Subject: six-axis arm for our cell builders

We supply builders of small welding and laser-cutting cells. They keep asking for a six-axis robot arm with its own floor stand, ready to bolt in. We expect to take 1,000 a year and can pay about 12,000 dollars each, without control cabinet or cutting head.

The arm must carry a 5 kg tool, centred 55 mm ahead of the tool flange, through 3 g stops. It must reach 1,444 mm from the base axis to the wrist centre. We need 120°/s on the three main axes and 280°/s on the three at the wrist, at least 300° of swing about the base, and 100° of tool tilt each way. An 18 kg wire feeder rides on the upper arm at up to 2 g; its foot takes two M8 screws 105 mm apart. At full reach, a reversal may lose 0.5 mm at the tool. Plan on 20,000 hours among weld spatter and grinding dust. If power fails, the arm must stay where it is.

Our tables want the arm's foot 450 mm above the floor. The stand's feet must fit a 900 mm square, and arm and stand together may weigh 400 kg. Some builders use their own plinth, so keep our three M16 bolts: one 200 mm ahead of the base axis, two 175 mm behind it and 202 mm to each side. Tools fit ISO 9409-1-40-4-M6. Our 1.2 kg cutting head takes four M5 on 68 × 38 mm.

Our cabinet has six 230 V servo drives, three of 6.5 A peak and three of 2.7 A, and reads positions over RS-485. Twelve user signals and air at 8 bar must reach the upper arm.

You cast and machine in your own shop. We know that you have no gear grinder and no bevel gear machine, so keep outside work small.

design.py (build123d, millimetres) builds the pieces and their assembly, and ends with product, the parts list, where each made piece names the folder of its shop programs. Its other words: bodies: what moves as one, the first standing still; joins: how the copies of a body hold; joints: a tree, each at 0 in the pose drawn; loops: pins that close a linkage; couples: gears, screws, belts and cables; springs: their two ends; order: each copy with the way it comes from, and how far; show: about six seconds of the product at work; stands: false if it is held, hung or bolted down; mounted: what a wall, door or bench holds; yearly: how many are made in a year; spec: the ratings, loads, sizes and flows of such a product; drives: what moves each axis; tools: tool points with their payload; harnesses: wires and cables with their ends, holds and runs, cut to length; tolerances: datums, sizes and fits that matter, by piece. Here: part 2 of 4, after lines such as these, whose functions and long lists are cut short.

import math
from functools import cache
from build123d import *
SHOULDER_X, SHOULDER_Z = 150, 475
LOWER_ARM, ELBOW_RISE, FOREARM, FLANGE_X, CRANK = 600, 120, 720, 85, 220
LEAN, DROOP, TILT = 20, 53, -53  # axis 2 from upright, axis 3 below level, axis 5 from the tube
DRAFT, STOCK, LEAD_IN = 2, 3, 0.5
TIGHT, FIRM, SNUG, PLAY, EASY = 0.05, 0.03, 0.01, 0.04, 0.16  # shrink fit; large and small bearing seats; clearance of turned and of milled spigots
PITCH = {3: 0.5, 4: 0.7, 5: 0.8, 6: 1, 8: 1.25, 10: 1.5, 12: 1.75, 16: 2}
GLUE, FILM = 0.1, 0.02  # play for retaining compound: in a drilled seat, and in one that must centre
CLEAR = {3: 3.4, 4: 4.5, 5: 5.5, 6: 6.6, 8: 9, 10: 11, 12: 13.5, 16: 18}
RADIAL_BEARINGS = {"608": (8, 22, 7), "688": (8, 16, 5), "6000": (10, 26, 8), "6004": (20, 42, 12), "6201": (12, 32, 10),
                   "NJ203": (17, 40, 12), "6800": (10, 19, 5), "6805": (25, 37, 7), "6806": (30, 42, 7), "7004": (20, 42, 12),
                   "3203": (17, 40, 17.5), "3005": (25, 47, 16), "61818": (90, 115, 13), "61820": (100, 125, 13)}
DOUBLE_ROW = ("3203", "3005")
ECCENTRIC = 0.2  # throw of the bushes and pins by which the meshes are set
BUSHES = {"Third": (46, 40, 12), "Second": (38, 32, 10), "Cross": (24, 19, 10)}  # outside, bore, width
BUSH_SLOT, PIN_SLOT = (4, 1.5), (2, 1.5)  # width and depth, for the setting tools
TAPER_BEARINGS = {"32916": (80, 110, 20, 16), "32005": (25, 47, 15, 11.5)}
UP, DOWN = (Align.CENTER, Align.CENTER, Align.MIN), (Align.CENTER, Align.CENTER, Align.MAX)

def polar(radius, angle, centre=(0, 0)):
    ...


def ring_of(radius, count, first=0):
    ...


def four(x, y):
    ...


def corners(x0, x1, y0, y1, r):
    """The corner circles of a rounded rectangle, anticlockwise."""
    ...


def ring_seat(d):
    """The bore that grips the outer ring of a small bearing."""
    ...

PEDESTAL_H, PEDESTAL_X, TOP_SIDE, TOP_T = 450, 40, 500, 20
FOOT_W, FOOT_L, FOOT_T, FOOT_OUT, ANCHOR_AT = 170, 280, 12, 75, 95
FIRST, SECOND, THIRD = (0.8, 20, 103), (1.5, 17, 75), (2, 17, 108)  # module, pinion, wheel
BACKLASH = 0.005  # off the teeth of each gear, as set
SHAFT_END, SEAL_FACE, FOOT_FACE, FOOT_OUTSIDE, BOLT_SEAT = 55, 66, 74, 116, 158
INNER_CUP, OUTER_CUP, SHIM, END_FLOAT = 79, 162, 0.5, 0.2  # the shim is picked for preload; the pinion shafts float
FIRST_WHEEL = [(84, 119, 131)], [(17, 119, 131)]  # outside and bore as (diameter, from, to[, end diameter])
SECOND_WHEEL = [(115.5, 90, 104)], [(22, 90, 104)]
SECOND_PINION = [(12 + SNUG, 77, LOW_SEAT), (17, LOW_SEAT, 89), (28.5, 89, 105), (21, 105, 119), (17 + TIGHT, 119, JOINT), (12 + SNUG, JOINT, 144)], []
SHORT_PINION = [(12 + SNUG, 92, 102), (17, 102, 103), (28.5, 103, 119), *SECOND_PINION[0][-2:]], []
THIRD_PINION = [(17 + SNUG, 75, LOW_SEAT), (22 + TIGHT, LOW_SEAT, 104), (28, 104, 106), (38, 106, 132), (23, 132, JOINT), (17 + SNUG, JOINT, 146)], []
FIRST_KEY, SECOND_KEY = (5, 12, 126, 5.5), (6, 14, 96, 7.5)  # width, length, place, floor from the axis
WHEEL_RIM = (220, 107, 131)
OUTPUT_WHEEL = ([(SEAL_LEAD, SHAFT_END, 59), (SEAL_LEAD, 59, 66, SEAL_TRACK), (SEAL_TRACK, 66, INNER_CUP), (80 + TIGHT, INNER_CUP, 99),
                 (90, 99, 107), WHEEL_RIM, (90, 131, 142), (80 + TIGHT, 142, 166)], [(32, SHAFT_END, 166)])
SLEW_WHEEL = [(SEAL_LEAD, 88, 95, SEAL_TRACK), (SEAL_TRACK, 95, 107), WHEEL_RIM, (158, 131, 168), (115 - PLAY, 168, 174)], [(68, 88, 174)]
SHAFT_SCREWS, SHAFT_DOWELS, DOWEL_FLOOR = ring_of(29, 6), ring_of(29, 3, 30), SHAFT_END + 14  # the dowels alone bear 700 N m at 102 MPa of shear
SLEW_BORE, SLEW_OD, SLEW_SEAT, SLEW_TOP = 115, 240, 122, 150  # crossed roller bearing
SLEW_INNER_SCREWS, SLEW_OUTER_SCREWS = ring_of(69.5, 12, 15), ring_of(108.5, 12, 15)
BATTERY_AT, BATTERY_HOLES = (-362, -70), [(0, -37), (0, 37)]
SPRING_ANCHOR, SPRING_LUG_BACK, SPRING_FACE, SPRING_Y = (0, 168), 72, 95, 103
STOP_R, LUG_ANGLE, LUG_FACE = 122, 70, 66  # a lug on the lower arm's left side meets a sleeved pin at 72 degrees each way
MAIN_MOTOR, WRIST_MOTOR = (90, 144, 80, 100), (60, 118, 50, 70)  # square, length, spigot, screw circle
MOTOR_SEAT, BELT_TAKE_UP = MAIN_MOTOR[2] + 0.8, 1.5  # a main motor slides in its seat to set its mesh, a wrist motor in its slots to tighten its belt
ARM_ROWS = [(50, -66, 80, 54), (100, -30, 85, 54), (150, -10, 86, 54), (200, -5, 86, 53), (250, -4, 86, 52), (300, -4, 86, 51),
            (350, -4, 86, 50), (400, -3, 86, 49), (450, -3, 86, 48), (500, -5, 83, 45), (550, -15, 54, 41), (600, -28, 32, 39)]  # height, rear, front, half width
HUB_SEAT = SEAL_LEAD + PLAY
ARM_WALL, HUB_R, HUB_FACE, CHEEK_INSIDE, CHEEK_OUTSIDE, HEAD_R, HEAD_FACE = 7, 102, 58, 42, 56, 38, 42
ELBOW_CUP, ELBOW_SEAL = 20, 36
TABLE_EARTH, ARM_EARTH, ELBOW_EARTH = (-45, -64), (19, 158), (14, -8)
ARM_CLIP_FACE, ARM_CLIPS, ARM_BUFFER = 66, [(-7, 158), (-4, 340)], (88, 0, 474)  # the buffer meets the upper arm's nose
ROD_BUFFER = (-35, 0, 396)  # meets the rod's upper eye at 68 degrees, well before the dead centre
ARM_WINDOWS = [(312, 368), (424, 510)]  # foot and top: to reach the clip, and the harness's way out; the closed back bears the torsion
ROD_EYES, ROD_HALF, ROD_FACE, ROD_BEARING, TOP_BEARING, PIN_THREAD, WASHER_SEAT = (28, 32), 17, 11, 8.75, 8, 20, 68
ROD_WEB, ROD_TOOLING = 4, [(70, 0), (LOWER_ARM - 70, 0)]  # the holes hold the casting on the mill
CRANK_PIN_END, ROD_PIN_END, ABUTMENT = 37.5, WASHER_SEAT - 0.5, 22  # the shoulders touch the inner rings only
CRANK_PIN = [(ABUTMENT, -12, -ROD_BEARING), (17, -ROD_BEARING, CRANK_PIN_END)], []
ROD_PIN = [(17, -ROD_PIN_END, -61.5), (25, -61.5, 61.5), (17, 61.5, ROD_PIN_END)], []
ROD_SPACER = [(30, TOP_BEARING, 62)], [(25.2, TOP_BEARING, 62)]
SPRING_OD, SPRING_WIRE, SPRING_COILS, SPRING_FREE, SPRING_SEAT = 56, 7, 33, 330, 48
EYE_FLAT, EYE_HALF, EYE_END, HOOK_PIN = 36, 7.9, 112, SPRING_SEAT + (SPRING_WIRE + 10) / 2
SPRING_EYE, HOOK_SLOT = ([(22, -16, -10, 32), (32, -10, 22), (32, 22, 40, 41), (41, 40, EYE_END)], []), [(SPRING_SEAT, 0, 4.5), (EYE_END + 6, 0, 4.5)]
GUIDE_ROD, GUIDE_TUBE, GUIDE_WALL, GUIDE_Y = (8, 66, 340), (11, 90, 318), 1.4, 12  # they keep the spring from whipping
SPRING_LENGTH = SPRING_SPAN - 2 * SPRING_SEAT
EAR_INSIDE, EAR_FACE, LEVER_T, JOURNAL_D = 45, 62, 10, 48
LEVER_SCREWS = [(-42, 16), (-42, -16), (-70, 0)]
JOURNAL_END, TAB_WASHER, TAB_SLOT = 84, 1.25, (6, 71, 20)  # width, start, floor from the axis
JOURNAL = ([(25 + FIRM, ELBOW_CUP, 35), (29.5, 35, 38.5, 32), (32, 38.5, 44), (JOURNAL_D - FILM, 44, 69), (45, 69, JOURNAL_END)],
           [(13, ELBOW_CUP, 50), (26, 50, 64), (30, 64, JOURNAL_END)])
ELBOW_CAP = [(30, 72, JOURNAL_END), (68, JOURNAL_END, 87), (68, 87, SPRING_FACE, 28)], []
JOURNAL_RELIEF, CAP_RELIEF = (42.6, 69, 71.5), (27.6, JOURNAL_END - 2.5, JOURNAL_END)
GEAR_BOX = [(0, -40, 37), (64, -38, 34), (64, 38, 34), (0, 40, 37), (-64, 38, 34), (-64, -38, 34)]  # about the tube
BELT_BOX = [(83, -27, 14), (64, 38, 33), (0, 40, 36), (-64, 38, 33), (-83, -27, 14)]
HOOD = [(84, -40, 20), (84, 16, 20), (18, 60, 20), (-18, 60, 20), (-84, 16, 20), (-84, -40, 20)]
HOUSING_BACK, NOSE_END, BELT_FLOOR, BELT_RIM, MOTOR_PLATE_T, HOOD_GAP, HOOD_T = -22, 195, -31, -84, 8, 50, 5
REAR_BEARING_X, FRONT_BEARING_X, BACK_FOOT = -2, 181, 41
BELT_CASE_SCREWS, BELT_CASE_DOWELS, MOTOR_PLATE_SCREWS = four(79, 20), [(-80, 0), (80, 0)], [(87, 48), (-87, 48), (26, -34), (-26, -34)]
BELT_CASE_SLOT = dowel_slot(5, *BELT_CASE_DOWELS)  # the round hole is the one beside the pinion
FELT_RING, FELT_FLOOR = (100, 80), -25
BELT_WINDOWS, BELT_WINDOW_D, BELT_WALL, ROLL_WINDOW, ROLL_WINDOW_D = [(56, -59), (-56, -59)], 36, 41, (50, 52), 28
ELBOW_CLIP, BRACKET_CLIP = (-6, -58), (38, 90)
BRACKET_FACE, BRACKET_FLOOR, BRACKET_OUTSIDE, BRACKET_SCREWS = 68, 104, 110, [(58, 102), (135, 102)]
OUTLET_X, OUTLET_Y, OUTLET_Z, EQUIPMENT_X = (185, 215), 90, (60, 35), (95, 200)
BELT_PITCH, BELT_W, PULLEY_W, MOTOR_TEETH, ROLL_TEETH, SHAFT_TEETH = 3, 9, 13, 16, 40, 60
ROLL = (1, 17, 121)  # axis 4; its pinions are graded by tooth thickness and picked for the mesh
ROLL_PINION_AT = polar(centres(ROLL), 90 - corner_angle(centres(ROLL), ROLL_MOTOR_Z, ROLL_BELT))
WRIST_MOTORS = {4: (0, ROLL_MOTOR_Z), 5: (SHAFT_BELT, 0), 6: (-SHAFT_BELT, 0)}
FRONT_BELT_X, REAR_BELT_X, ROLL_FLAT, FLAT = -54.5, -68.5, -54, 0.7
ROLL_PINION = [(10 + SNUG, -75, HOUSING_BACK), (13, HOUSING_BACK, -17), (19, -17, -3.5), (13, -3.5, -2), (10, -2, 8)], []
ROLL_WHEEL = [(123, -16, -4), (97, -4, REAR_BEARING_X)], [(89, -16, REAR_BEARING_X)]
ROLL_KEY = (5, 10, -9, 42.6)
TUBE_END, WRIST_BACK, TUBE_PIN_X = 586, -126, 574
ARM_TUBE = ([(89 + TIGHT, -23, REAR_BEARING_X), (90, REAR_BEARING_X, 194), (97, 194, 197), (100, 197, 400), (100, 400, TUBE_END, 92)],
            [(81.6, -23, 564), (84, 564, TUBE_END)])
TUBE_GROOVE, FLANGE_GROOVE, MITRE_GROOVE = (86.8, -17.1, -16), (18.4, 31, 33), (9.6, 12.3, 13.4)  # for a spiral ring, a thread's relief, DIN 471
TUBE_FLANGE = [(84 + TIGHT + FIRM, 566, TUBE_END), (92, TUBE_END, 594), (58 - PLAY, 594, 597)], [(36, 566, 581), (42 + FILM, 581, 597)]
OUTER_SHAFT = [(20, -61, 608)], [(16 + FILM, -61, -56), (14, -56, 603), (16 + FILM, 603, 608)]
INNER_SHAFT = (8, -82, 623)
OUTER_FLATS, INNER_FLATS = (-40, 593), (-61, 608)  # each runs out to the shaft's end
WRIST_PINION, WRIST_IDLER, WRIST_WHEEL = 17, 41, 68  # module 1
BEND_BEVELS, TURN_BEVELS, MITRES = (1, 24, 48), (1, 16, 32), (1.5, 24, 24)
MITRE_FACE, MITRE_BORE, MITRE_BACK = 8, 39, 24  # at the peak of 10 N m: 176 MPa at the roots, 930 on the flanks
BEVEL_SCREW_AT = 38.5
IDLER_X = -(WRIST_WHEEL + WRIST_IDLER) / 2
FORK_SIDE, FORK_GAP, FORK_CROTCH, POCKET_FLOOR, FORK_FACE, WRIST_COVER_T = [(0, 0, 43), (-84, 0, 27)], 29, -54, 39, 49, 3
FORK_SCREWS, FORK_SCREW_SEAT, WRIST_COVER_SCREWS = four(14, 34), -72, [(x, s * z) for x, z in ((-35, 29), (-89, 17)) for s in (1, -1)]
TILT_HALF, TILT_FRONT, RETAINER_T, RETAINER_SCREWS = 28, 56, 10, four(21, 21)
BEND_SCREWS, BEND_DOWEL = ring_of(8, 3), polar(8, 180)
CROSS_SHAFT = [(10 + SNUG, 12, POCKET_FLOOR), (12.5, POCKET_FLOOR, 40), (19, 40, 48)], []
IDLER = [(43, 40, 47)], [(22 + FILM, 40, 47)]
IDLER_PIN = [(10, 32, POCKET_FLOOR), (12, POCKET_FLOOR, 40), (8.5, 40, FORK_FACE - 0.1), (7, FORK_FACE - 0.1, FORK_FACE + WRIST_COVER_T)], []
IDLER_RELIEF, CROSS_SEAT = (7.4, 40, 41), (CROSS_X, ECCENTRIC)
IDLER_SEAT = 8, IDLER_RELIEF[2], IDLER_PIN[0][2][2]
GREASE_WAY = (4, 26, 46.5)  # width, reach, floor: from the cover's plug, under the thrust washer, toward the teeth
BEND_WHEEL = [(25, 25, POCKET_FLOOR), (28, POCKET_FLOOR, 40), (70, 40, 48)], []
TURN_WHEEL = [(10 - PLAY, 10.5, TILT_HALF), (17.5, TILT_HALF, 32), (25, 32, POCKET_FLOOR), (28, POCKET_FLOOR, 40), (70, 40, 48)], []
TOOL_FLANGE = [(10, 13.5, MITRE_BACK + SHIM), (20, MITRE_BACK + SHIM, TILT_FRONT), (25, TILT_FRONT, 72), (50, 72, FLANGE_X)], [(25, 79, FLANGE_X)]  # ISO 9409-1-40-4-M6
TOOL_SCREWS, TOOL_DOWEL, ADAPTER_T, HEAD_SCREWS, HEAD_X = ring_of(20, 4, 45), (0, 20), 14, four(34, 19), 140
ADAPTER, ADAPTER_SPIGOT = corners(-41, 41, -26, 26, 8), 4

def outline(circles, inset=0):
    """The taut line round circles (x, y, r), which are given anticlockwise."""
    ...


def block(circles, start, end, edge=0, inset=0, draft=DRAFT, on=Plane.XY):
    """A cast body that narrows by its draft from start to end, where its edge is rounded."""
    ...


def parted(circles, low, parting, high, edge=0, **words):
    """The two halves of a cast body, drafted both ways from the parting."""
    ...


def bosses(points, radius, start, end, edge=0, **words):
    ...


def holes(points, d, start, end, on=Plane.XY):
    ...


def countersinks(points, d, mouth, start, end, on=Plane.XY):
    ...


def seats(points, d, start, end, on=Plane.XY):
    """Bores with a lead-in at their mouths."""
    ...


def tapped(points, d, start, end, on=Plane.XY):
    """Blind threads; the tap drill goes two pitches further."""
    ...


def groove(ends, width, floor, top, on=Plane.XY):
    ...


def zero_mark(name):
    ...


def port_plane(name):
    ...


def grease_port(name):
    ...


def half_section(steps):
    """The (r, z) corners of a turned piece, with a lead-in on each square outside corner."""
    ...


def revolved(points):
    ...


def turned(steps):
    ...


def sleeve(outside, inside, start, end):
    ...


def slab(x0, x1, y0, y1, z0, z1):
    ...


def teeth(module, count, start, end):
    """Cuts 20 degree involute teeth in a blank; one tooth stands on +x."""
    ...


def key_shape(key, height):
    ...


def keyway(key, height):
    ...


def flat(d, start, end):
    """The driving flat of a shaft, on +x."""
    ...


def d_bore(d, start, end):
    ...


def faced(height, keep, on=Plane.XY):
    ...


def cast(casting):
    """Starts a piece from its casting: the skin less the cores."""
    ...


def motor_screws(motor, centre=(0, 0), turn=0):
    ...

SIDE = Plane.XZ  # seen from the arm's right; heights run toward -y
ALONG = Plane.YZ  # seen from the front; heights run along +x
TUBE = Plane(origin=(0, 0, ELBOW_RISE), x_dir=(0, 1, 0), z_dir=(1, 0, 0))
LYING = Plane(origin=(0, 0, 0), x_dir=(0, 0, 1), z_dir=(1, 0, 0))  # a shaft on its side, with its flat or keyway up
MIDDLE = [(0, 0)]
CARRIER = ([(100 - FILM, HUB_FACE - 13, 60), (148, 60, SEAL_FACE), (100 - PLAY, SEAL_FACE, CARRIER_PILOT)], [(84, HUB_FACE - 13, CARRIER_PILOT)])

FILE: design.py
CARRIER_SCREWS = ring_of(66, 6)


def make_bearing_carrier():
    """Carries the lower arm's left cheek round the shaft of axis 3. It is piloted in the case's bore, and the bearing finds its own place along it"""
    with BuildPart() as carrier:
        turned(CARRIER)
        holes(CARRIER_SCREWS, CLEAR[6], 60, SEAL_FACE)
        countersinks(CARRIER_SCREWS, CLEAR[6], 13.5, 60, SEAL_FACE)
    return carrier.part


# ================================================================ lower arm, crank, rod, springs
def arm_loft(rows, wall=0):
    """The arm's box, crowned at the parting."""
    sections = []
    for z, rear, front, half in rows:
        r, y = 13, half - 13
        circles = [(front - r - 1.5, -y, r), (front - r - 8, 0, r + 8), (front - r - 1.5, y, r), (rear + r + 1.5, y, r), (rear + r + 8, 0, r + 8), (rear + r + 1.5, -y, r)]
        sections.append(Pos(0, 0, z) * outline(circles, wall))
    return Solid.make_loft(sections)


@cache
def lower_arm_casting():
    across = lambda circles, half, edge=0: parted(circles, -half, 0, half, edge, on=SIDE)
    with BuildPart() as skin:
        add(arm_loft(ARM_ROWS))
        add(across([(0, 0, HUB_R)], CHEEK_OUTSIDE, 8))
        add(parted([(0, 0, 74)], -LUG_FACE, 0, HUB_FACE + STOCK, on=SIDE))  # as cast it is level with the lug, to lie flat on the mill
        add(across([(0, LOWER_ARM, HEAD_R)], HEAD_FACE + STOCK))
        add(block([(*polar(100, LUG_ANGLE), 16), (*polar(STOP_R, LUG_ANGLE), 14)], -50, -LUG_FACE, 1.5, on=SIDE))
        add(bosses([ARM_BUFFER[1:]], 20, 80, ARM_BUFFER[0], draft=45, on=ALONG))
        add(bosses([ROD_BUFFER[1:]], 16, 0, ROD_BUFFER[0], draft=8, on=ALONG))
        add([*parted([(0, LOWER_ARM, 16.5)], -50, 0, 50, draft=-DRAFT, on=SIDE), *bosses(MIDDLE, 55, -CHEEK_INSIDE, -70, draft=-DRAFT, on=SIDE)], mode=Mode.SUBTRACT)
    with BuildPart() as core:
        add(arm_loft(ARM_ROWS[:-1], ARM_WALL))
        add(slab(-100, 100, -60, 60, 0, 80), mode=Mode.SUBTRACT)
        add(across([(0, 0, HUB_R - 9)], CHEEK_INSIDE))
        add(across(corners(-130, 24, -150, 178, 14), CHEEK_INSIDE, 12))
        add(across(corners(-100, 130, -160, -12, 14), CHEEK_INSIDE))
        add(across(corners(0, 72, 30, 100, 8), CHEEK_INSIDE))
        for foot, top in ARM_WINDOWS:
            add(across(corners(-55, 24, foot, top, 16), 36, 15))
        add([*bosses(MIDDLE, 46, 45, 35, on=SIDE), *bosses([*ARM_CLIPS, ARM_EARTH], 14, 85, ARM_CLIP_FACE, on=ALONG), *bosses([ARM_BUFFER[1:]], 11, 85, 70, on=ALONG)], mode=Mode.SUBTRACT)
    return skin.part, core.part


def make_lower_arm():
    head = [(0, LOWER_ARM)]
    with BuildPart() as arm:
        cast(lower_arm_casting())
        for s in (1, -1):
            holes(MIDDLE, 160, s * HUB_FACE, s * 70, SIDE)
            holes(head, 80, s * HEAD_FACE, s * 50, SIDE)
            seats(head, 47 - FIRM, s * HEAD_FACE, s * ELBOW_CUP, SIDE)
        holes(head, 41, -30, 30, SIDE)
        seats(MIDDLE, HUB_SEAT, HUB_FACE, SHAFT_END, SIDE)
        holes(SHAFT_SCREWS, 10, SHAFT_END, 30, SIDE)
        seats(SHAFT_DOWELS, 10, SHAFT_END, 30, SIDE)
        seats(MIDDLE, 125 - FIRM, -HUB_FACE, 13 - HUB_FACE, SIDE)
        holes(MIDDLE, 118, -HUB_FACE, -40, SIDE)
        tapped([*ARM_CLIPS, ARM_EARTH], 5, ARM_CLIP_FACE, ARM_CLIP_FACE + 12, ALONG)
        tapped([ARM_BUFFER[1:]], 6, ARM_BUFFER[0], ARM_BUFFER[0] - 12, ALONG)
        tapped([ROD_BUFFER[1:]], 6, ROD_BUFFER[0], ROD_BUFFER[0] + 12, ALONG)
        grease_port("Elbow")
        zero_mark("Lower arm lug")
        zero_mark("Lower arm cheek")
    return arm.part


CRANK_NECK, CRANK_PARTING, CRANK_BACK = 13, 26, 38


@cache
def crank_casting():
    with BuildPart() as skin:
        add(parted([(0, 0, 42), (CRANK, 0, 22)], 15, CRANK_PARTING, 37, 4))
        add([*bosses(MIDDLE, 39.5, 30, SHAFT_END + 4), *parted([(CRANK, 0, 17)], ROD_BEARING - STOCK, CRANK_PARTING, CRANK_BACK + STOCK)])
    return [skin.part]


def make_crank():
    pin = [(CRANK, 0)]
    with BuildPart() as crank:
        cast(crank_casting())
        add(sleeve(90, 32 - EASY, SHAFT_END, 65), mode=Mode.SUBTRACT)
        holes(pin, 40, CRANK_BACK, 45)
        holes(pin, 40, 0, ROD_BEARING)
        add(Pos(CRANK, 0) * sleeve(40, ABUTMENT, 0, CRANK_NECK), mode=Mode.SUBTRACT)
        seats(pin, 17, CRANK_BACK, 0)
        holes(SHAFT_SCREWS, 10, SHAFT_END, 32)
        holes(SHAFT_SCREWS, 10 - PITCH[10], 32, 10)
        seats(SHAFT_DOWELS, 10, SHAFT_END, SHAFT_END - 18)
        zero_mark("Crank")
    return crank.part


@cache
def parallel_rod_casting():
    with BuildPart() as skin:
        add(parted([(0, 0, ROD_HALF), (LOWER_ARM, 0, ROD_HALF)], -10, 0, 10, 2))
        for s in (1, -1):
            add(block([(48, 0, 10.5), (LOWER_ARM - 48, 0, 10.5)], s * 11, s * ROD_WEB, 3, draft=8), mode=Mode.SUBTRACT)
        for x, radius in zip((0, LOWER_ARM), ROD_EYES):
            add(parted([(x, 0, radius)], -ROD_FACE - STOCK, 0, ROD_FACE + STOCK))
    return [skin.part]


def make_parallel_rod():
    with BuildPart() as rod:
        cast(parallel_rod_casting())
        faced(ROD_FACE, Keep.BOTTOM)
        faced(-ROD_FACE, Keep.TOP)
        for x, number in zip((0, LOWER_ARM), DOUBLE_ROW):
            _, outside, width = RADIAL_BEARINGS[number]
            seats([(x, 0)], ring_seat(outside), ROD_FACE, -width / 2)
            holes([(x, 0)], outside - 5, 0, -ROD_FACE)
        holes(ROD_TOOLING, CLEAR[6], -ROD_WEB, ROD_WEB)
    return rod.part


def make_crank_pin():
    with BuildPart() as pin:
        turned(CRANK_PIN)
        tapped(MIDDLE, 8, CRANK_PIN_END, CRANK_PIN_END - PIN_THREAD)
    return pin.part


def make_rod_pin():
    with BuildPart() as pin:
        turned(ROD_PIN)
        for s in (1, -1):
            tapped(MIDDLE, 8, s * ROD_PIN_END, s * (ROD_PIN_END - PIN_THREAD))
    return pin.part


def make_rod_spacer():
    with BuildPart() as spacer:
        turned(ROD_SPACER)
    return spacer.part


def make_spring_eye():
    """The spring's hook lies in its slot, round a cross pin."""
    with BuildPart() as eye:
        turned(SPRING_EYE)
        add([slab(-30, 30, EYE_HALF, 30, -20, EYE_FLAT), slab(-30, 30, -30, -EYE_HALF, -20, EYE_FLAT)], mode=Mode.SUBTRACT)
        seats(MIDDLE, 18, EYE_HALF, -EYE_HALF, SIDE)
        add(block(HOOK_SLOT, -30, 30, draft=0, on=LYING), mode=Mode.SUBTRACT)
        holes([(0, HOOK_PIN)], 10 + GLUE, -30, 30, SIDE)
        for d, floor, _ in (GUIDE_TUBE, GUIDE_ROD):
            holes([(0, GUIDE_Y)], d + GLUE, EYE_END, floor)
    return eye.part


def plain_tube(outside, inside, start, end):
    with BuildPart() as tube:
        add(sleeve(outside, inside, start, end))
    return tube.part


def make_balancing_spring():
    return plain_tube(SPRING_OD, SPRING_OD - 2 * SPRING_WIRE, 0, SPRING_LENGTH)


def make_guide_rod():
    return plain_tube(GUIDE_ROD[0], 0, *GUIDE_ROD[1:])


def make_guide_tube():
    return plain_tube(GUIDE_TUBE[0], GUIDE_TUBE[0] - 2 * GUIDE_WALL, *GUIDE_TUBE[1:])


# ================================================================ gears of axes 1, 2 and 3
def bush_blank(name):
    outside, bore, width = BUSHES[name]
    return [(outside, 0, width)], [(bore - 2 * ECCENTRIC - 0.15, 0, width)]


def eccentric_bush(name):
    """It is turned by its slot until the mesh is free of play, and retaining compound keeps it there. A shaft's two bushes get the same angle."""
    outside, bore, width = BUSHES[name]
    with BuildPart() as bush:
        turned(bush_blank(name))
        holes([(ECCENTRIC, 0)], ring_seat(bore), 0, width)
        groove(ring_of(outside, 2, 90), BUSH_SLOT[0], width - BUSH_SLOT[1], width)
    return bush.part


def make_third_eccentric():
    return eccentric_bush("Third")


def make_second_eccentric():
    return eccentric_bush("Second")


def make_cross_eccentric():
    return eccentric_bush("Cross")


def make_first_wheel():
    with BuildPart() as wheel:
        turned(FIRST_WHEEL)
        teeth(FIRST[0], FIRST[2], *FIRST_WHEEL[0][0][1:])
        keyway(FIRST_KEY, 5)
    return wheel.part


def make_second_wheel():
    with BuildPart() as wheel:
        turned(SECOND_WHEEL)
        teeth(SECOND[0], SECOND[2], *SECOND_WHEEL[0][0][1:])
        keyway(SECOND_KEY, 6)
    return wheel.part


def second_pinion(steps):
    with BuildPart() as shaft:
        turned(steps)
        teeth(*SECOND[:2], *max(steps[0])[1:])
        add(key_shape(FIRST_KEY, 5), mode=Mode.SUBTRACT)
    return shaft.part


def make_second_pinion():
    return second_pinion(SECOND_PINION)


def make_short_pinion():
    return second_pinion(SHORT_PINION)


def make_third_pinion():
    with BuildPart() as shaft:
        turned(THIRD_PINION)
        teeth(*THIRD[:2], *max(THIRD_PINION[0])[1:])
        add(key_shape(SECOND_KEY, 6), mode=Mode.SUBTRACT)
    return shaft.part


def wheel_dishes():
    """The forged hollows on both sides of the output wheel's web."""
    _, low, high = WHEEL_RIM
    return [revolved([(49, face - s * 3), (55, face + s * 7), (90, face + s * 7), (96, face - s * 3)]) for face, s in ((low, 1), (high, -1))]


def make_output_wheel():
    """Wheel and hollow shaft in one forging."""
    with BuildPart() as wheel:
        turned(OUTPUT_WHEEL)
        add(wheel_dishes(), mode=Mode.SUBTRACT)
        holes(SHAFT_SCREWS, CLEAR[10], SHAFT_END, 166)
        seats(SHAFT_DOWELS, 10, SHAFT_END, DOWEL_FLOOR)
        teeth(THIRD[0], THIRD[2], *WHEEL_RIM[1:])
    return wheel.part


def make_slew_wheel():
    with BuildPart() as wheel:
        turned(SLEW_WHEEL)
        holes(SLEW_INNER_SCREWS, CLEAR[8], 107, 168)
        holes(SLEW_INNER_SCREWS, 15, 107, 122)
        teeth(THIRD[0], THIRD[2], *WHEEL_RIM[1:])
    return wheel.part


# ================================================================ elbow and upper arm
@cache
def elbow_housing_casting():
    """Gear box of axis 4, the nose that carries the tube, and the yoke."""
    across = lambda circles, half, edge=0: parted(circles, -half, 0, half, edge, on=SIDE)
    box = [(HOUSING_BACK - 6, 0), (3, 0), (8, 2), (11, 6), (17, 30)]
    nose = [(0, 0), (67, 0), (67, 18), (59, 28), (58, 160), (66, 168), (66, NOSE_END + 2), (0, NOSE_END + 6)]
    with BuildPart() as skin:
        add(Solid.make_loft([TUBE.location * Pos(0, 0, x) * outline(GEAR_BOX, inset) for x, inset in box], ruled=True))
        for s in (1, -1):
            split(bisect_by=Plane(origin=(HOUSING_BACK - 5, 0, 0), z_dir=(*polar(1, 1.5 * s), 0)), keep=Keep.TOP)
        add(TUBE.location * revolved(nose))
        add(across([(0, 0, 42), (-62, 0, 24)], EAR_FACE + STOCK))
        add(across([(12, -2, 28), (46, 76, 14), (2, 62, 20), (0, 0, 19)], EAR_FACE - 2, 4))
        add(bosses(BRACKET_SCREWS, 15, 30, BRACKET_FACE + STOCK, on=SIDE))
    with BuildPart() as bore:
        add(TUBE.location * revolved([(0, -64), (66, -60), (66, REAR_BEARING_X), (51, REAR_BEARING_X), (51, 240), (0, 244)]))
    with BuildPart() as gap:
        add(across(corners(-110, 60, -70, 42.5, 8), EAR_INSIDE))
        add(across(corners(22, 100, -60, 56, 8), EAR_INSIDE))
    return skin.part, bore.part, gap.part


def make_elbow_housing():
    with BuildPart() as housing:
        cast(elbow_housing_casting())
        faced(NOSE_END, Keep.BOTTOM, TUBE)
        add(slab(-40, HOUSING_BACK, -110, 110, BACK_FOOT, 210), mode=Mode.SUBTRACT)
        seats(MIDDLE, 115 - FIRM, NOSE_END, FRONT_BEARING_X, TUBE)
        seats(MIDDLE, 115 - FIRM, REAR_BEARING_X, REAR_BEARING_X + 13, TUBE)
        holes([ROLL_PINION_AT], 24, HOUSING_BACK, REAR_BEARING_X, TUBE)
        holes([ROLL_PINION_AT], 14 - FIRM, REAR_BEARING_X, 8.5, TUBE)
        tapped(BELT_CASE_SCREWS, 6, HOUSING_BACK, HOUSING_BACK + 14, TUBE)
        holes(BELT_CASE_DOWELS, 5, HOUSING_BACK, HOUSING_BACK + 10, TUBE)
        for s in (1, -1):
            add(block(corners(-95, 50, -50, 45, 5), s * EAR_FACE, s * (EAR_FACE + STOCK), draft=0, on=SIDE), mode=Mode.SUBTRACT)
            seats(MIDDLE, JOURNAL_D, s * EAR_FACE, 0, SIDE)
            holes(LEVER_SCREWS, 8, s * EAR_FACE, s * 40, SIDE)
        holes(BRACKET_SCREWS, 32, BRACKET_FACE, BRACKET_FACE + STOCK, SIDE)
        tapped(BRACKET_SCREWS, 8, BRACKET_FACE, BRACKET_FACE - 14, SIDE)
        grease_port("Roll gears")
        grease_port("Roll drain")
        zero_mark("Elbow housing")
    return housing.part


def make_elbow_journal():
    with BuildPart() as journal:
        turned(JOURNAL)
        add(sleeve(46, *JOURNAL_RELIEF), mode=Mode.SUBTRACT)
        groove([(TAB_SLOT[1], 0), (JOURNAL_END + 5, 0)], TAB_SLOT[0], TAB_SLOT[2], JOURNAL_D, LYING)
    return journal.part


CAP_SPANNER_HOLES = [(-25, 0), (25, 0)]


def make_elbow_cap():
    """Screws into the journal, covers its nuts and carries the spring's upper pin."""
    with BuildPart() as cap:
        turned(ELBOW_CAP)
        add(sleeve(31, *CAP_RELIEF), mode=Mode.SUBTRACT)
        holes(MIDDLE, 12, 72, SPRING_FACE)
        holes(CAP_SPANNER_HOLES, 5, 83, SPRING_FACE)
    return cap.part

def make_rod_lever():
    with BuildPart() as lever:
        add(block([(0, 0, 39), (-CRANK, 0, 22)], 0, LEVER_T, draft=0))
        seats(MIDDLE, JOURNAL_D, LEVER_T, 0)
        holes([(-CRANK, 0)], 17, LEVER_T, 0)
        holes([(-CRANK, 0)], 25, LEVER_T, WASHER_SEAT - EAR_FACE)
        holes(LEVER_SCREWS, CLEAR[8], 0, LEVER_T)
        countersinks(LEVER_SCREWS, CLEAR[8], 18, LEVER_T, 0)
    return lever.part


@cache
def belt_case_casting():
    with BuildPart() as room:
        add(block(BELT_BOX, BELT_RIM - 4, BELT_FLOOR, 3, inset=6, draft=1.5))
        add([*bosses(MOTOR_PLATE_SCREWS, 7, BELT_FLOOR + 1, BELT_RIM - 5, draft=1.5), *bosses(MIDDLE, 27, -28, -40), *bosses([ROLL_PINION_AT], 18, -28, -36)], mode=Mode.SUBTRACT)
    with BuildPart() as skin:
        add([block(GEAR_BOX, BELT_FLOOR, HOUSING_BACK + STOCK), block(BELT_BOX, BELT_FLOOR, BELT_RIM - STOCK, draft=1.5)])
        add(room.part, mode=Mode.SUBTRACT)
    return [skin.part]


def make_belt_case():
    with BuildPart() as case:
        cast(belt_case_casting())
        faced(HOUSING_BACK, Keep.BOTTOM)
        faced(BELT_RIM, Keep.TOP)
        holes(MIDDLE, FELT_RING[0], HOUSING_BACK, FELT_FLOOR)
        seats(MIDDLE, 42 + FILM, -40, -28)
        holes(MIDDLE, 35, -28, -24)
        seats([ROLL_PINION_AT], ring_seat(26), HOUSING_BACK, HOUSING_BACK - 8)
        holes([ROLL_PINION_AT], 19, HOUSING_BACK, -37)
        holes(BELT_CASE_SCREWS, CLEAR[6], HOUSING_BACK, BELT_FLOOR - 1)
        holes(BELT_CASE_DOWELS[1:], 5, HOUSING_BACK, BELT_FLOOR - 1)
        add(block(BELT_CASE_SLOT, HOUSING_BACK, BELT_FLOOR - 1, draft=0), mode=Mode.SUBTRACT)
        tapped(MOTOR_PLATE_SCREWS, 5, BELT_RIM, BELT_RIM + 14)
        holes(BELT_WINDOWS, BELT_WINDOW_D, BELT_WALL + 1, BELT_WALL - 10, SIDE)  # to guide the belts onto the motors' pulleys and gauge their tension
    return case.part


def make_motor_plate():
    """The motors slide on it to tighten their belts; the window serves the belt of axis 4."""
    with BuildPart() as plate:
        add(block([(90, -31, 10), (66, 38, 34), (0, 48, 31), (-66, 38, 34), (-90, -31, 10)], 0, MOTOR_PLATE_T, draft=0))
        add(block([(*ELBOW_CLIP, 10), (ELBOW_CLIP[0], -20, 20)], 0, MOTOR_PLATE_T, draft=0))
        holes([ELBOW_CLIP, ELBOW_EARTH], 5, 0, MOTOR_PLATE_T)
        holes([ROLL_WINDOW], ROLL_WINDOW_D, 0, MOTOR_PLATE_T)
        holes(MOTOR_PLATE_SCREWS, CLEAR[5], 0, MOTOR_PLATE_T)
        for centre in WRIST_MOTORS.values():
            holes([centre], WRIST_MOTOR[2] + 2 * BELT_TAKE_UP + 1, 0, MOTOR_PLATE_T)
            holes(motor_screws(WRIST_MOTOR, centre), 4, 0, MOTOR_PLATE_T)
    return plate.part


@cache
def motor_hood_casting():
    with BuildPart() as skin:
        add([block(HOOD, 0, HOOD_GAP - 1, draft=1.5), block(HOOD, 0, -HOOD_T, 4)])
        add(block([(x, y - 30 * (y < 0), r) for x, y, r in HOOD], HOOD_GAP, 0, 4, inset=5.5, draft=1.5), mode=Mode.SUBTRACT)
        add(parted(corners(-130, 130, -100, -36, 10), -10, 0, 70, draft=-12), mode=Mode.SUBTRACT)  # open below for the cables
    return [skin.part]


def make_motor_hood():
    with BuildPart() as hood:
        cast(motor_hood_casting())
        holes(WRIST_MOTORS.values(), 7, -HOOD_T, 0)
    return hood.part


@cache
def feeder_bracket_casting():
    """Carries the wire feeder, and the outlets for the user's signals and air."""
    floor = BRACKET_FLOOR
    with BuildPart() as room:
        add(block(corners(28, OUTLET_X[0], 82, 136, 6), BRACKET_FACE - 4, floor, 3))
        add([*bosses(BRACKET_SCREWS, 13, floor + 1, 60), *bosses([(EQUIPMENT_X[0], 130)], 12, floor + 1, 60)], mode=Mode.SUBTRACT)
    with BuildPart() as skin:
        for shape in (corners(21, OUTLET_X[1], 75, 143, 10), corners(*OUTLET_X, 20, 130, 10)):
            add([block(shape, floor, BRACKET_FACE - STOCK, draft=1.5), block(shape, floor, BRACKET_OUTSIDE, 5)])
        add(room.part, mode=Mode.SUBTRACT)
    return [skin.part]


def make_feeder_bracket():
    outlets = [(z, OUTLET_Y) for z in OUTLET_Z]
    with BuildPart() as bracket:
        cast(feeder_bracket_casting())
        faced(BRACKET_FACE, Keep.TOP)
        holes(BRACKET_SCREWS, CLEAR[8], BRACKET_FACE, BRACKET_OUTSIDE)
        holes(BRACKET_SCREWS, 15, BRACKET_OUTSIDE - 9, BRACKET_OUTSIDE)
        holes([BRACKET_CLIP], 5, BRACKET_FLOOR, BRACKET_OUTSIDE)
        holes(outlets, 16, *OUTLET_X, ALONG)
        holes(outlets, 23, OUTLET_X[1] - 2, OUTLET_X[1], ALONG)
        tapped([(x, OUTLET_Y) for x in EQUIPMENT_X], 8, -143, -128, SIDE)
    return bracket.part


def make_roll_pinion():
    with BuildPart() as shaft:
        turned(ROLL_PINION)
        teeth(*ROLL[:2], *max(ROLL_PINION[0])[1:])
        flat(10, -75, ROLL_FLAT)
    return shaft.part


def make_roll_wheel():
    with BuildPart() as wheel:
        turned(ROLL_WHEEL)
        teeth(ROLL[0], ROLL[2], *ROLL_WHEEL[0][0][1:])
        keyway(ROLL_KEY, 3)
    return wheel.part


def make_arm_tube():
    with BuildPart() as tube:
        turned(ARM_TUBE)
        add([sleeve(92, *TUBE_GROOVE), key_shape(ROLL_KEY, 3)], mode=Mode.SUBTRACT)
        holes([(0, TUBE_PIN_X)], 6, 38, 50, ALONG)
        zero_mark("Arm tube")
    return tube.part


def make_tube_flange():
    with BuildPart() as flange:
        turned(TUBE_FLANGE)
        tapped(FORK_SCREWS, 6, 594, 581)
        holes([(0, TUBE_PIN_X)], 6, 24, 50, ALONG)
    return flange.part


def make_outer_shaft():
    (d, rear, front), = OUTER_SHAFT[0]
    with BuildPart() as shaft:
        turned(OUTER_SHAFT)
        flat(d, rear, OUTER_FLATS[0])
        flat(d, OUTER_FLATS[1], front)
    return shaft.part


def make_inner_shaft():
    d, rear, front = INNER_SHAFT
    with BuildPart() as shaft:
        turned(([INNER_SHAFT], []))
        flat(d, rear, INNER_FLATS[0])
        flat(d, INNER_FLATS[1], front)
    return shaft.part


# ================================================================ wrist
@cache
def wrist_fork_casting():
    with BuildPart() as skin:
        add(ALONG.location * revolved([(0, WRIST_BACK - 5), (46, WRIST_BACK - 2), (45, -55), (42, -10), (0, -10)]))
        add(parted(FORK_SIDE, -FORK_FACE - STOCK, 0, FORK_FACE + STOCK, inset=-1.7, on=SIDE))
    with BuildPart() as gap:
        add(parted(corners(FORK_CROTCH + STOCK, 70, -70, 70, 6), STOCK - FORK_GAP, 0, FORK_GAP - STOCK, on=SIDE))
    return skin.part, gap.part, ALONG.location * revolved([(0, -183), (26, -180), (26, -62), (0, -62)])


def make_wrist_fork():
    cross, idler = [CROSS_SEAT], [(IDLER_X, 0)]
    with BuildPart() as fork:
        cast(wrist_fork_casting())
        faced(WRIST_BACK, Keep.TOP, ALONG)
        faced(FORK_FACE, Keep.BOTTOM, SIDE)
        faced(-FORK_FACE, Keep.TOP, SIDE)
        add(slab(FORK_CROTCH, 60, -FORK_GAP, FORK_GAP, -60, 60), mode=Mode.SUBTRACT)
        seats(MIDDLE, 58, WRIST_BACK, FORK_CROTCH - 4, ALONG)
        holes(FORK_SCREWS, CLEAR[6], WRIST_BACK, FORK_SCREW_SEAT, ALONG)
        holes(FORK_SCREWS, 11, FORK_SCREW_SEAT, FORK_CROTCH, ALONG)
        for s in (1, -1):
            for centre, d in ((MIDDLE, 73), (idler, 46), (cross, 28)):
                holes(centre, d, s * FORK_FACE, s * POCKET_FLOOR, SIDE)
            seats(MIDDLE, 37 + FILM, s * POCKET_FLOOR, s * (POCKET_FLOOR - 7), SIDE)
            holes(MIDDLE, 32, s * POCKET_FLOOR, s * 20, SIDE)
            seats(cross, BUSHES["Cross"][0] + FILM, s * POCKET_FLOOR, s * 20, SIDE)
            holes([(IDLER_X, s * ECCENTRIC)], IDLER_PIN[0][0][0] + FILM, s * POCKET_FLOOR, s * 31.5, SIDE)
            tapped(WRIST_COVER_SCREWS, 4, s * FORK_FACE, s * (FORK_FACE - 9), SIDE)
        grease_port("Bevel gears")
        zero_mark("Wrist fork")
    return fork.part


def make_wrist_cover():
    with BuildPart() as cover:
        add(block(FORK_SIDE, 0, WRIST_COVER_T, draft=0))
        holes(WRIST_COVER_SCREWS, CLEAR[4], 0, WRIST_COVER_T)
        holes(MIDDLE, 24, 0, WRIST_COVER_T)
        holes([(IDLER_X, ECCENTRIC)], IDLER_PIN[0][-1][0], 0, WRIST_COVER_T)  # carries the outer end of the idler's pin
    return cover.part


def make_tilt_housing():
    with BuildPart() as housing:
        with BuildSketch(SIDE):
            Circle(TILT_HALF)
            Rectangle(TILT_FRONT, 2 * TILT_HALF, align=(Align.MIN, Align.CENTER))
        extrude(amount=TILT_HALF, both=True)
        seats(MIDDLE, 42, TILT_FRONT, TILT_FRONT - 24, ALONG)
        holes(MIDDLE, MITRE_BORE, TILT_FRONT, -15, ALONG)
        tapped(RETAINER_SCREWS, 4, TILT_FRONT, TILT_FRONT - 10, ALONG)
        seats(MIDDLE, ring_seat(42), TILT_HALF, TILT_HALF - 7, SIDE)
        holes(MIDDLE, MITRE_BORE, TILT_HALF, 10, SIDE)
        seats(MIDDLE, 25 + PLAY, -TILT_HALF, -25, SIDE)
        holes(BEND_SCREWS, 4, -25, -10, SIDE)
        holes([BEND_DOWEL], 5, -25, -10, SIDE)
        grease_port("Mitre gears")
        zero_mark("Tilt housing")
    return housing.part


def make_bearing_retainer():
    with BuildPart() as retainer:
        with BuildSketch():
            RectangleRounded(2 * TILT_HALF - 1, 2 * TILT_HALF - 1, 6)
        extrude(amount=RETAINER_T)
        seats(MIDDLE, 35, RETAINER_T, 0)
        holes(RETAINER_SCREWS, CLEAR[4], 0, RETAINER_T)
        holes(RETAINER_SCREWS, 8, 5, RETAINER_T)
        zero_mark("Bearing retainer")
    return retainer.part


def make_cross_shaft():
    with BuildPart() as shaft:
        turned(CROSS_SHAFT)
        teeth(1, WRIST_PINION, *max(CROSS_SHAFT[0])[1:])
        flat(10, 12, FORK_GAP)
    return shaft.part


def make_idler_gear():
    with BuildPart() as gear:
        turned(IDLER)
        teeth(1, WRIST_IDLER, *IDLER[0][0][1:])
    return gear.part


def make_idler_pin():
    """The bearing's seat is eccentric: turning the pin sets the idler against the wheel."""
    with BuildPart() as pin:
        turned(IDLER_PIN)
        add([sleeve(10, *IDLER_RELIEF), Pos(ECCENTRIC, 0) * sleeve(10, *IDLER_SEAT)], mode=Mode.SUBTRACT)
        top = IDLER_PIN[0][-1][2]
        groove(ring_of(6, 2), PIN_SLOT[0], top - PIN_SLOT[1], top)
    return pin.part


def grease_way():
    width, reach, floor = GREASE_WAY
    groove(ring_of(reach, 2), width, floor, FORK_FACE)


def make_bend_wheel():
    with BuildPart() as wheel:
        turned(BEND_WHEEL)
        holes(BEND_SCREWS, CLEAR[4], 25, 48)
        holes(BEND_SCREWS, 7.5, 44, 48)
        holes([BEND_DOWEL], 5, 25, 48)
        grease_way()
        teeth(1, WRIST_WHEEL, *max(BEND_WHEEL[0])[1:])
    return wheel.part


def make_turn_wheel():
    with BuildPart() as wheel:
        turned(TURN_WHEEL)
        flat(*TURN_WHEEL[0][0])
        add(sleeve(12, *MITRE_GROOVE), mode=Mode.SUBTRACT)
        grease_way()
        teeth(1, WRIST_WHEEL, *max(TURN_WHEEL[0])[1:])
    return wheel.part


def make_tool_flange():
    with BuildPart() as flange:
        turned(TOOL_FLANGE)
        flat(*TOOL_FLANGE[0][0])
        add(sleeve(22, *FLANGE_GROOVE), mode=Mode.SUBTRACT)
        holes([*TOOL_SCREWS, TOOL_DOWEL], 6, 72, FLANGE_X)
        zero_mark("Tool flange")
    return flange.part


def make_head_adapter():
    with BuildPart() as adapter:
        add(block(ADAPTER, 0, ADAPTER_T, draft=0))
        Cylinder((25 - PLAY) / 2, ADAPTER_SPIGOT, align=DOWN)
        holes(TOOL_SCREWS, CLEAR[6], 0, ADAPTER_T)
        holes(TOOL_SCREWS, 11, 7, ADAPTER_T)
        holes([TOOL_DOWEL], 6, 0, ADAPTER_T)
        holes(HEAD_SCREWS, 5, 0, ADAPTER_T)
    return adapter.part


# ================================================================ bought parts
HEADS = {4: (7, 3), 5: (8.5, 4), 6: (10, 5), 8: (13, 6), 10: (16, 8), 12: (18, 10), 3: (5.5, 2.5)}  # head, key
HEXAGONS = {8: (13, 5.3), 10: (16, 6.4), 12: (18, 7.5), 16: (24, 10)}  # across flats, head


def hexagon(across, start, end):
    return Solid.extrude(Face(Wire.make_polygon([(x, y, start) for x, y in ring_of(across / math.sqrt(3), 6)])), (0, 0, end - start))


def make_screw(standard, d, length):
    with BuildPart() as screw:
        add(revolved([(0, -length), (d * 0.4, -length), (d / 2, d / 10 - length), (d / 2, 0), (0, 0)]))
        if standard == "ISO4017":
            add(hexagon(HEXAGONS[d][0], 0, HEXAGONS[d][1]))
        else:
            r = HEADS[d][0] / 2
            head = {"ISO4762": [(0, 0), (r, 0), (r, 0.9 * d), (r - d / 10, d), (0, d)],
                    "ISO7380": [(0, 0), (0.95 * d, 0), (0.95 * d, 0.08 * d), (0.8 * d, 0.3 * d), (0.4 * d, 0.55 * d), (0, 0.55 * d)],
                    "ISO10642": [(0, -0.62 * d), (d / 2, -0.62 * d), (1.12 * d, 0), (0, 0)]}[standard]
            add(revolved(head))
            add(hexagon(HEADS[d][1] if standard == "ISO4762" else 0.62 * d, head[-1][1] - 0.45 * d, head[-1][1]), mode=Mode.SUBTRACT)
    return screw.part


def make_nut(d, height, collar=0):
    with BuildPart() as nut:
        add(hexagon(HEXAGONS[d][0], 0, height))
        Cylinder(0.68 * d, height + collar, align=UP)
        holes(MIDDLE, d, 0, height + collar)
    return nut.part


def make_ring_nut(d, outside, height, slot):
    with BuildPart() as nut:
        turned(([(outside, 0, height)], [(d, 0, height)]))
        with PolarLocations(outside / 2, 4):
            Box(slot - 1, slot, 3 * height, mode=Mode.SUBTRACT)
    return nut.part


def make_tab_washer():
    # One of its outer tabs is bent into a slot of the nut; it is drawn flat
    with BuildPart() as washer:
        add([sleeve(56, 45.1, 0, TAB_WASHER), slab(TAB_SLOT[2] + 0.2, 25, -2.9, 2.9, 0, TAB_WASHER)])
        with PolarLocations(30.5, 13):
            Box(8, 5.5, TAB_WASHER, align=UP)
    return washer.part


def make_grease_nipple():
    with BuildPart() as nipple:
        add([hexagon(7, 0, 3), sleeve(6, 0, -6, 0)])
        countersinks(MIDDLE, 2, 5, 3, 0)
    return nipple.part


def make_stepped(outside, inside=(), key=0):
    """A turned standard part, with a hexagon socket in its top if it has a key size."""
    with BuildPart() as part:
        turned((outside, list(inside)))
        if key:
            add(hexagon(key, outside[-1][2] - 0.7 * key, outside[-1][2]), mode=Mode.SUBTRACT)
    return part.part


def make_standoff(d, across, length):
    with BuildPart() as standoff:
        add(hexagon(across, 0, length))
        Cylinder(d / 2, 2 * d - 2, align=DOWN)
        holes(MIDDLE, d, length, length - 2.4 * d)
    return standoff.part


def make_spring_bolt():
    with BuildPart() as bolt:
        turned(([(12, -18, 0), (16 - PLAY, 0, 16)], []))
        add(hexagon(21, 16, 24))
    return bolt.part


def make_anchor():
    with BuildPart() as anchor:
        turned(([(16, -FOOT_T, 0), (34, 0, 3), (16, 3, 28)], []))  # its length in the floor is left off
        add(hexagon(24, 3, 17))
    return anchor.part


def make_key(key, height):
    with BuildPart() as part:
        add(key_shape(key, height))
    return part.part


def make_ring(number, outer):
    if number in TAPER_BEARINGS:
        bore, od, width, cup = TAPER_BEARINGS[number]
        small, large = (od - 0.42 * (od - bore)) / 2, (od - 0.15 * (od - bore)) / 2
        section = ([(small, 0), (od / 2, 0), (od / 2, cup), (large, cup)] if outer else
                   [(bore / 2, 1), (small + (large - small) / cup - 0.03, 1), (large - 0.03, cup), (small - 1, cup + 1), (small - 1, width), (bore / 2, width)])
        with BuildPart() as ring:
            add(revolved(section))
        return ring.part
    bore, od, width = RADIAL_BEARINGS[number]
    land, ball = bore + 0.32 * (od - bore), 0.3 * (od - bore)
    rows = [width / 4, 3 * width / 4] if number in DOUBLE_ROW else []
    with BuildPart() as ring:
        add(sleeve(od, land + 0.1, 0, width) if outer else sleeve(land, bore, 0, width))
        for z in rows:
            gap = 0.02 if outer else 0
            add(sleeve(land + ball + 5 * gap, bore + 1, z - 2 - gap, z + 2 + gap), mode=Mode.SUBTRACT if outer else Mode.ADD)
    return ring.part


def make_snap_ring(outside, groove):
    floor, start, end = groove
    with BuildPart() as ring:
        add(sleeve(outside, floor, start + 0.1, end))
        add(slab(-outside, 0, -floor / 10, floor / 10, start, end), mode=Mode.SUBTRACT)
    return ring.part


def make_slew_ring(outer):
    track, width = 89, SLEW_TOP - SLEW_SEAT
    side, rim = (1, SLEW_OD / 2) if outer else (-1, SLEW_BORE / 2)
    screws, lip = SLEW_OUTER_SCREWS if outer else SLEW_INNER_SCREWS, track + side * 0.05
    with BuildPart() as ring:
        add(revolved([(lip, 0), (rim, 0), (rim, width), (lip, width), (lip, 21), (lip + side * 7, 14), (lip, 7)]))
        holes(screws, CLEAR[8], 0, width)
        if outer:
            holes(screws, 14, width, width - 9)
    return ring.part


def make_seal(shaft, od, width):
    # Seals, end covers and wrapped bushes are sold oversize, and drawn as they sit when pressed in
    r, rim = shaft / 2, od / 2
    with BuildPart() as seal:
        add(revolved([(r + 1, 0), (rim, 0), (rim, width), (rim - 1.5, width), (rim - 1.5, 2), (r + 2.5, 2), (r + 2.5, width - 1), (r, width - 1), (r, width - 3)]))
    return seal.part


def make_o_ring():
    with BuildPart() as ring:
        Torus(39, 1)
    return ring.part


def clip_offset(d):
    return d / 2 + 8


def make_clip(d):
    """Rubber-lined P-clip; its screw stands at the origin and the bundle runs along y."""
    centre = [(-clip_offset(d), d / 2 + 2.5)]
    with BuildPart() as clip:
        add([*bosses(centre, d / 2 + 2.5, -6, 6, draft=0, on=SIDE), slab(1 - clip_offset(d), 6, -6, 6, 0, 2)])
        holes(centre, d, -6, 6, SIDE)
        holes(MIDDLE, 5.3, 0, 2)
    return clip.part


def make_motor_case(motor):
    """Housing of a servo motor; its flange lies on z = 0 and its shaft points down."""
    side, length, spigot, _ = motor
    square = lambda less: corners(less - side / 2, side / 2 - less, less - side / 2, side / 2 - less, 5)
    with BuildPart() as case:
        add([block(square(0), 0, 16, draft=0), block(square(1.5), 16, length - 42, draft=0), block(square(0), length - 42, length, 3, draft=0)])
        Cylinder((spigot - PLAY) / 2, 3, align=DOWN)
        with Locations((0, 0, 8)), PolarLocations(motor[3] / 2 + 4, 4, 45):
            Cylinder(11, length, align=UP, mode=Mode.SUBTRACT)
        holes(MIDDLE, side - 12, 12, length - 12)
        holes(MIDDLE, side / 6 + 0.1, -3, length - 9)
        if motor == MAIN_MOTOR:
            holes(motor_screws(motor), 7.3, 0, 8)
            add(block(corners(40, 68, -25, 25, 5), length - 40, length - 1, 3, draft=0))
            add(bosses(MAIN_SOCKETS, 8, length - 40, length - 46, draft=0))
        else:
            holes(MIDDLE, 5, length, length - 8.5)
            for x, y in motor_screws(motor):
                groove([(x - BELT_TAKE_UP, y), (x + BELT_TAKE_UP, y)], CLEAR[4], 0, 8)
    return case.part


MAIN_SOCKETS, WRIST_SOCKETS = [(57, -13), (57, 13)], [(-16, 12), (16, 12)]  # power, resolver


def make_motor_inside(motor, start, end):
    """Stator, brake or resolver, between two fractions of the motor's length"""
    side, length = motor[:2]
    return plain_tube(side - 12, side / 2 + 1 if start < 0.2 else side / 6 + 1, round(start * length), round(end * length))


def make_rotor(motor):
    side, length = motor[:2]
    magnets = round(0.16 * length), round(0.54 * length)
    nose = [(FIRST[0] * (FIRST[1] + 2), -48, -34), (side / 6, -34, 0)] if motor == MAIN_MOTOR else [(8, -42, 0)]
    with BuildPart() as rotor:
        turned((nose + [(side / 6, 0, magnets[0]), (side / 2, *magnets), (side / 6, magnets[1], length - 9.2)], []))
        if motor == MAIN_MOTOR:
            teeth(*FIRST[:2], *nose[0][1:])
        else:
            flat(8, -42, -8)
    return rotor.part


SET_SCREWS = [Rot(0, 0, angle) * Pos(top, 0, -9.5) * ALONG.location for angle, top in ((0, 7 - FLAT), (90, 7))]  # in the hub of a motor's pulley


def pulley_radius(count):
    return count * BELT_PITCH / math.pi / 2 - 0.38


def puller_holes(count):
    return ring_of(round(pulley_radius(count)) - 6, 2)


def make_pulley(count, bore, *hubs):
    r = pulley_radius(count)
    with BuildPart() as pulley:
        with BuildSketch():
            Circle(r)
            with PolarLocations(r - 0.3, count):
                Circle(0.9, mode=Mode.SUBTRACT)
        extrude(amount=PULLEY_W / 2 - 1, both=True)
        flanges = (-1,) if count == MOTOR_TEETH else (1, -1)
        add([sleeve(2 * r + 2.4, 0, s * (PULLEY_W / 2 - 1), s * PULLEY_W / 2) for s in flanges] + [sleeve(d, 0, start, end) for d, start, end in hubs])
        if count == MOTOR_TEETH:
            add(block([(0, 0, r - 1.3)], PULLEY_W / 2 - 1, PULLEY_W / 2 + 1, draft=25))  # a nose in place of the second flange leads it into the belt
            holes(MIDDLE, bore + 2 * SNUG, -20, 20)
            add([place * sleeve(3, 0, -5, 2) for place in SET_SCREWS], mode=Mode.SUBTRACT)
        else:
            d_bore(bore - FIRM, -20, 20)  # shrunk on
            holes(puller_holes(count), 4, -PULLEY_W / 2, PULLEY_W / 2)
    return pulley.part


def make_belt(span, count):
    wheels = [(0, 0, pulley_radius(MOTOR_TEETH)), (span, 0, pulley_radius(count))]
    with BuildPart() as belt:
        add(block(wheels, -BELT_W / 2, BELT_W / 2, inset=-1.3, draft=0))
        add(block(wheels, -BELT_W / 2, BELT_W / 2, draft=0), mode=Mode.SUBTRACT)  # without its teeth
    return belt.part


def make_bevel(module, count, mate, hub, nose, length, bore, face=5, socket=0):
    """Straight bevel gear; its apex is the origin, and one tooth stands on +x. The hub stays inside the root cone, where the cutter runs out.
    It has a broached through bore with a flat, or a round socket of that depth with a set screw."""
    angle, cone, pressure = math.atan2(count, mate), module * math.hypot(count, mate) / 2, math.radians(20)
    point = lambda k, h: (k * (cone * math.sin(angle) + h * module * math.cos(angle)), k * (cone * math.cos(angle) - h * module * math.sin(angle)))
    toe, virtual = 1 - face / cone, count / math.cos(angle) / 2
    slope = lambda h: math.acos(min(1, virtual * math.cos(pressure) / (virtual + h)))
    involute = lambda h: math.tan(slope(h)) - slope(h)
    flank = [(h, math.degrees((math.pi / 2 + BACKLASH / module) / count + (involute(h) - involute(0)) / math.cos(angle))) for h in (-1.25, -0.6, 0, 0.6, 1.1)]
    gap = flank + [(h, -w) for h, w in flank[::-1]]
    corner = lambda k, h, w: (point(k, h)[0], point(k, h)[0] * math.tan(math.radians(w)), point(k, h)[1])
    cutter = Solid.make_loft([Wire.make_polygon([corner(k, h, w) for h, w in gap]) for k in (toe - 0.05, 1.05)], ruled=True)
    back = point(1, -2)
    shoulder = [back, (hub / 2, back[1] * hub / 2 / back[0])] if hub / 2 > back[0] else [(hub / 2, back[1])]
    with BuildPart() as gear:
        add(revolved([(0, point(toe, -1.5)[1]), point(toe, -1.5), point(toe, 1), point(1, 1), back, (0, back[1])]))
        add([Rot(0, 0, 360 * (k + 0.5) / count) * cutter for k in range(count)], mode=Mode.SUBTRACT)
        add([revolved([(0, back[1]), *shoulder, (hub / 2, length - 1), (0, length - 1)]), sleeve(nose, 0, length - 1, length)])
        if socket:
            holes(MIDDLE, bore, length - socket, length)
            holes(MIDDLE, 13, 0, length)
            holes([(0, BEVEL_SCREW_AT)], 4, 0, hub, ALONG)
        else:
            d_bore(bore, 0, length)
    return gear.part


# piece: module, teeth, the mate's teeth, hub, nose, mounting distance, bore, face, socket
BEVELS = {"Bend bevel pinion": (*BEND_BEVELS, 28, 26, 43, 20 - FIRM, 5, 14.8), "Turn bevel pinion": (*TURN_BEVELS, 12, 10.4, 28, 8 + FILM, 5, 0),
          "Bend bevel wheel": (1, *BEND_BEVELS[:0:-1], 15, 12.5, FORK_GAP - SHIM, 10, 5, 0), "Turn bevel wheel": (1, *TURN_BEVELS[:0:-1], 15, 12.5, FORK_GAP - SHIM, 10 + SNUG + FILM, 5, 0),
          "Mitre gear": (*MITRES, 22, 20, MITRE_BACK, 10 + FILM, MITRE_FACE, 0), "Journal mitre gear": (*MITRES, 30 + SNUG, 30 + SNUG, TILT_HALF - SHIM, 10, MITRE_FACE, 0)}


def make_power_socket():
    with BuildPart() as socket:
        add([block(corners(-47, 47, -22, 22, 4), 0, 4, draft=0), block(corners(-36, 36, -21, 21, 5), 4, 27, draft=0), slab(-31, 31, -16, 16, -14, 0)])
        add(slab(-32, 32, -17, 17, 15, 27), mode=Mode.SUBTRACT)
        holes(four(41.5, 16), CLEAR[4], 0, 4)
    return socket.part


def make_panel_nut():
    with BuildPart() as nut:
        add(hexagon(19, 0, 2.8))
        holes(MIDDLE, 16, 0, 3)
    return nut.part


def make_battery():
    with BuildPart() as battery:
        add([block(corners(-16, 16, -30, 30, 4), 0, 19, 3, draft=0), block(corners(-8, 8, -43, 43, 4), 0, 2, draft=0)])
        holes(BATTERY_HOLES, CLEAR[3], 0, 2)
    return battery.part


def make_cutting_head():
    # Its fibre and gas hose hang from the cell and are left off
    seat = FLANGE_X + ADAPTER_T
    with BuildPart() as head:
        add([block(ADAPTER, seat, seat + 6, draft=0, on=ALONG), block(corners(seat + 2, HEAD_X + 25, -24, 24, 6), -25, 25, 3, draft=0)])
        add(Pos(HEAD_X, 0) * revolved(half_section(([(44, -62, -52), (38, -52, -38), (44, -38, -25), (30, -25, 34)], []))))
        add(SIDE.location * Pos(HEAD_X, 0) * revolved(half_section(([(24, 20, 92), (18, 92, 150), (12, 150, 225)], []))))  # collimator and fibre plug
        holes(HEAD_SCREWS, CLEAR[5], seat, seat + 6, ALONG)
    return head.part


# ================================================================ where everything stands
TO_RIGHT, TO_LEFT, FORWARD, OVER = Rot(90, 0, 0), Rot(0, 0, 180) * Rot(90, 0, 0), ALONG.location, Rot(180, 0, 0)
FLOOR = Pos(0, 0, 0)
BASE = Pos(0, 0, PEDESTAL_H)
SHOULDER = BASE * Pos(SHOULDER_X, 0, SHOULDER_Z)
ARM = SHOULDER * Rot(0, LEAN, 0)
UPPER = ARM * Pos(0, 0, LOWER_ARM) * Rot(0, DROOP - LEAN, 0)
NOSE = UPPER * TUBE.location
WRIST = UPPER * Pos(FOREARM, 0, ELBOW_RISE)
HAND = WRIST * Rot(0, TILT, 0)
TOOL = HAND * FORWARD

places, bodies, screw_sizes = {}, {"base": []}, {}
joins, joints, couples, loops, springs, drives, order = [], [], [], [], [], [], []


def spot(frame, *point):
    return [round(v, 4) for v in (frame * Pos(*point)).position]


def way(frame, *direction):
    return [round(v, 7) for v in ((frame * Pos(*direction)).position - frame.position).normalized()]


def on(frame, points, height=0, turn=FLOOR):
    return [frame * Pos(x, y, height) * turn for x, y in points]


def fit(piece, body, *frames, into=None, by="press"):
    """Places copies of a piece on a body and gives their names."""
    names = []
    for frame in frames:
        places.setdefault(piece, []).append(frame)
        names.append(f"{piece}-{len(places[piece])}")
    bodies.setdefault(body, []).extend(names)
    joins.extend([name, into, by] for name in names if into)
    return names


def put(copies, frame, travel):
    """A step of assembly: the copies come in along the frame's z, from above or, if travel is negative, from below."""
    return {"put": copies, "from": way(frame, 0, 0, travel), "travel": abs(travel)}


def thread_in(copies, frame, *moves):
    return {"put": copies, "path": [[v * math.hypot(*move) for v in way(frame, *move)] for move in moves]}


def group(name, first, *steps):
    order.append({"group": name, "steps": [{"put": first}, *steps]})
    return ["@" + name]


def screws(kind, d, length, body, frames):
    name = f"{kind} M{d}x{length}"
    screw_sizes[name] = {"Cap screw": "ISO4762", "Button screw": "ISO7380", "Countersunk screw": "ISO10642", "Hexagon bolt": "ISO4017"}[kind], d, length
    return put(fit(name, body, *frames), frames[0], length + 5)


def sealed(copies, other):
    joins.extend([copy, other, "glue"] for copy in copies)  # anaerobic sealant or thread lock: the screws carry the load
    return copies


def locked(step, other):
    sealed(step["put"], other)
    return step


def bearing(number, frame, housing, shaft, by="press"):
    """Both rings of a bearing; housing and shaft are (body, copy)."""
    return fit(f"Bearing {number} outer ring", housing[0], frame, into=housing[1], by=by) + fit(f"Bearing {number} inner ring", shaft[0], frame, into=shaft[1])


def eccentric(piece, body, seat, shaft, housing):
    """Stands an eccentric on its seat, turned so that its throw points at the shaft."""
    x, y, _ = spot(seat.inverse() * shaft, 0, 0, 0)
    return fit(piece, body, seat * Rot(0, 0, math.degrees(math.atan2(y, x))), into=housing, by="glue")


def nipple(port, body, frame):
    mouth = frame * port_plane(port).location
    return put(fit("Grease nipple", body, mouth), mouth, 15)


def earth_stud(body, frame):
    """A screw of its own on a bare face; the wire leaves along the frame's x. Gives the end of the harness."""
    order.append(screws("Cap screw", 5, 10, body, [frame * Pos(0, 0, 0.8)]))
    return {"on": order[-1]["put"][0], "by": "ring M5", "at": spot(frame, 0, 0, 0), "out": way(frame, 1, 0, 0), "row": way(frame, 0, 0, 1)}


def hinge(name, parent, body, frame, **words):
    joints.append({"name": name, "type": "hinge", "on": parent, "moves": body, "at": spot(frame, 0, 0, 0), "axis": way(frame, 0, 0, 1), **words})


def geared(follower, driver, ratio, between):
    couples.append({"follows": follower, "drive": driver, "ratio": ratio, "between": between})
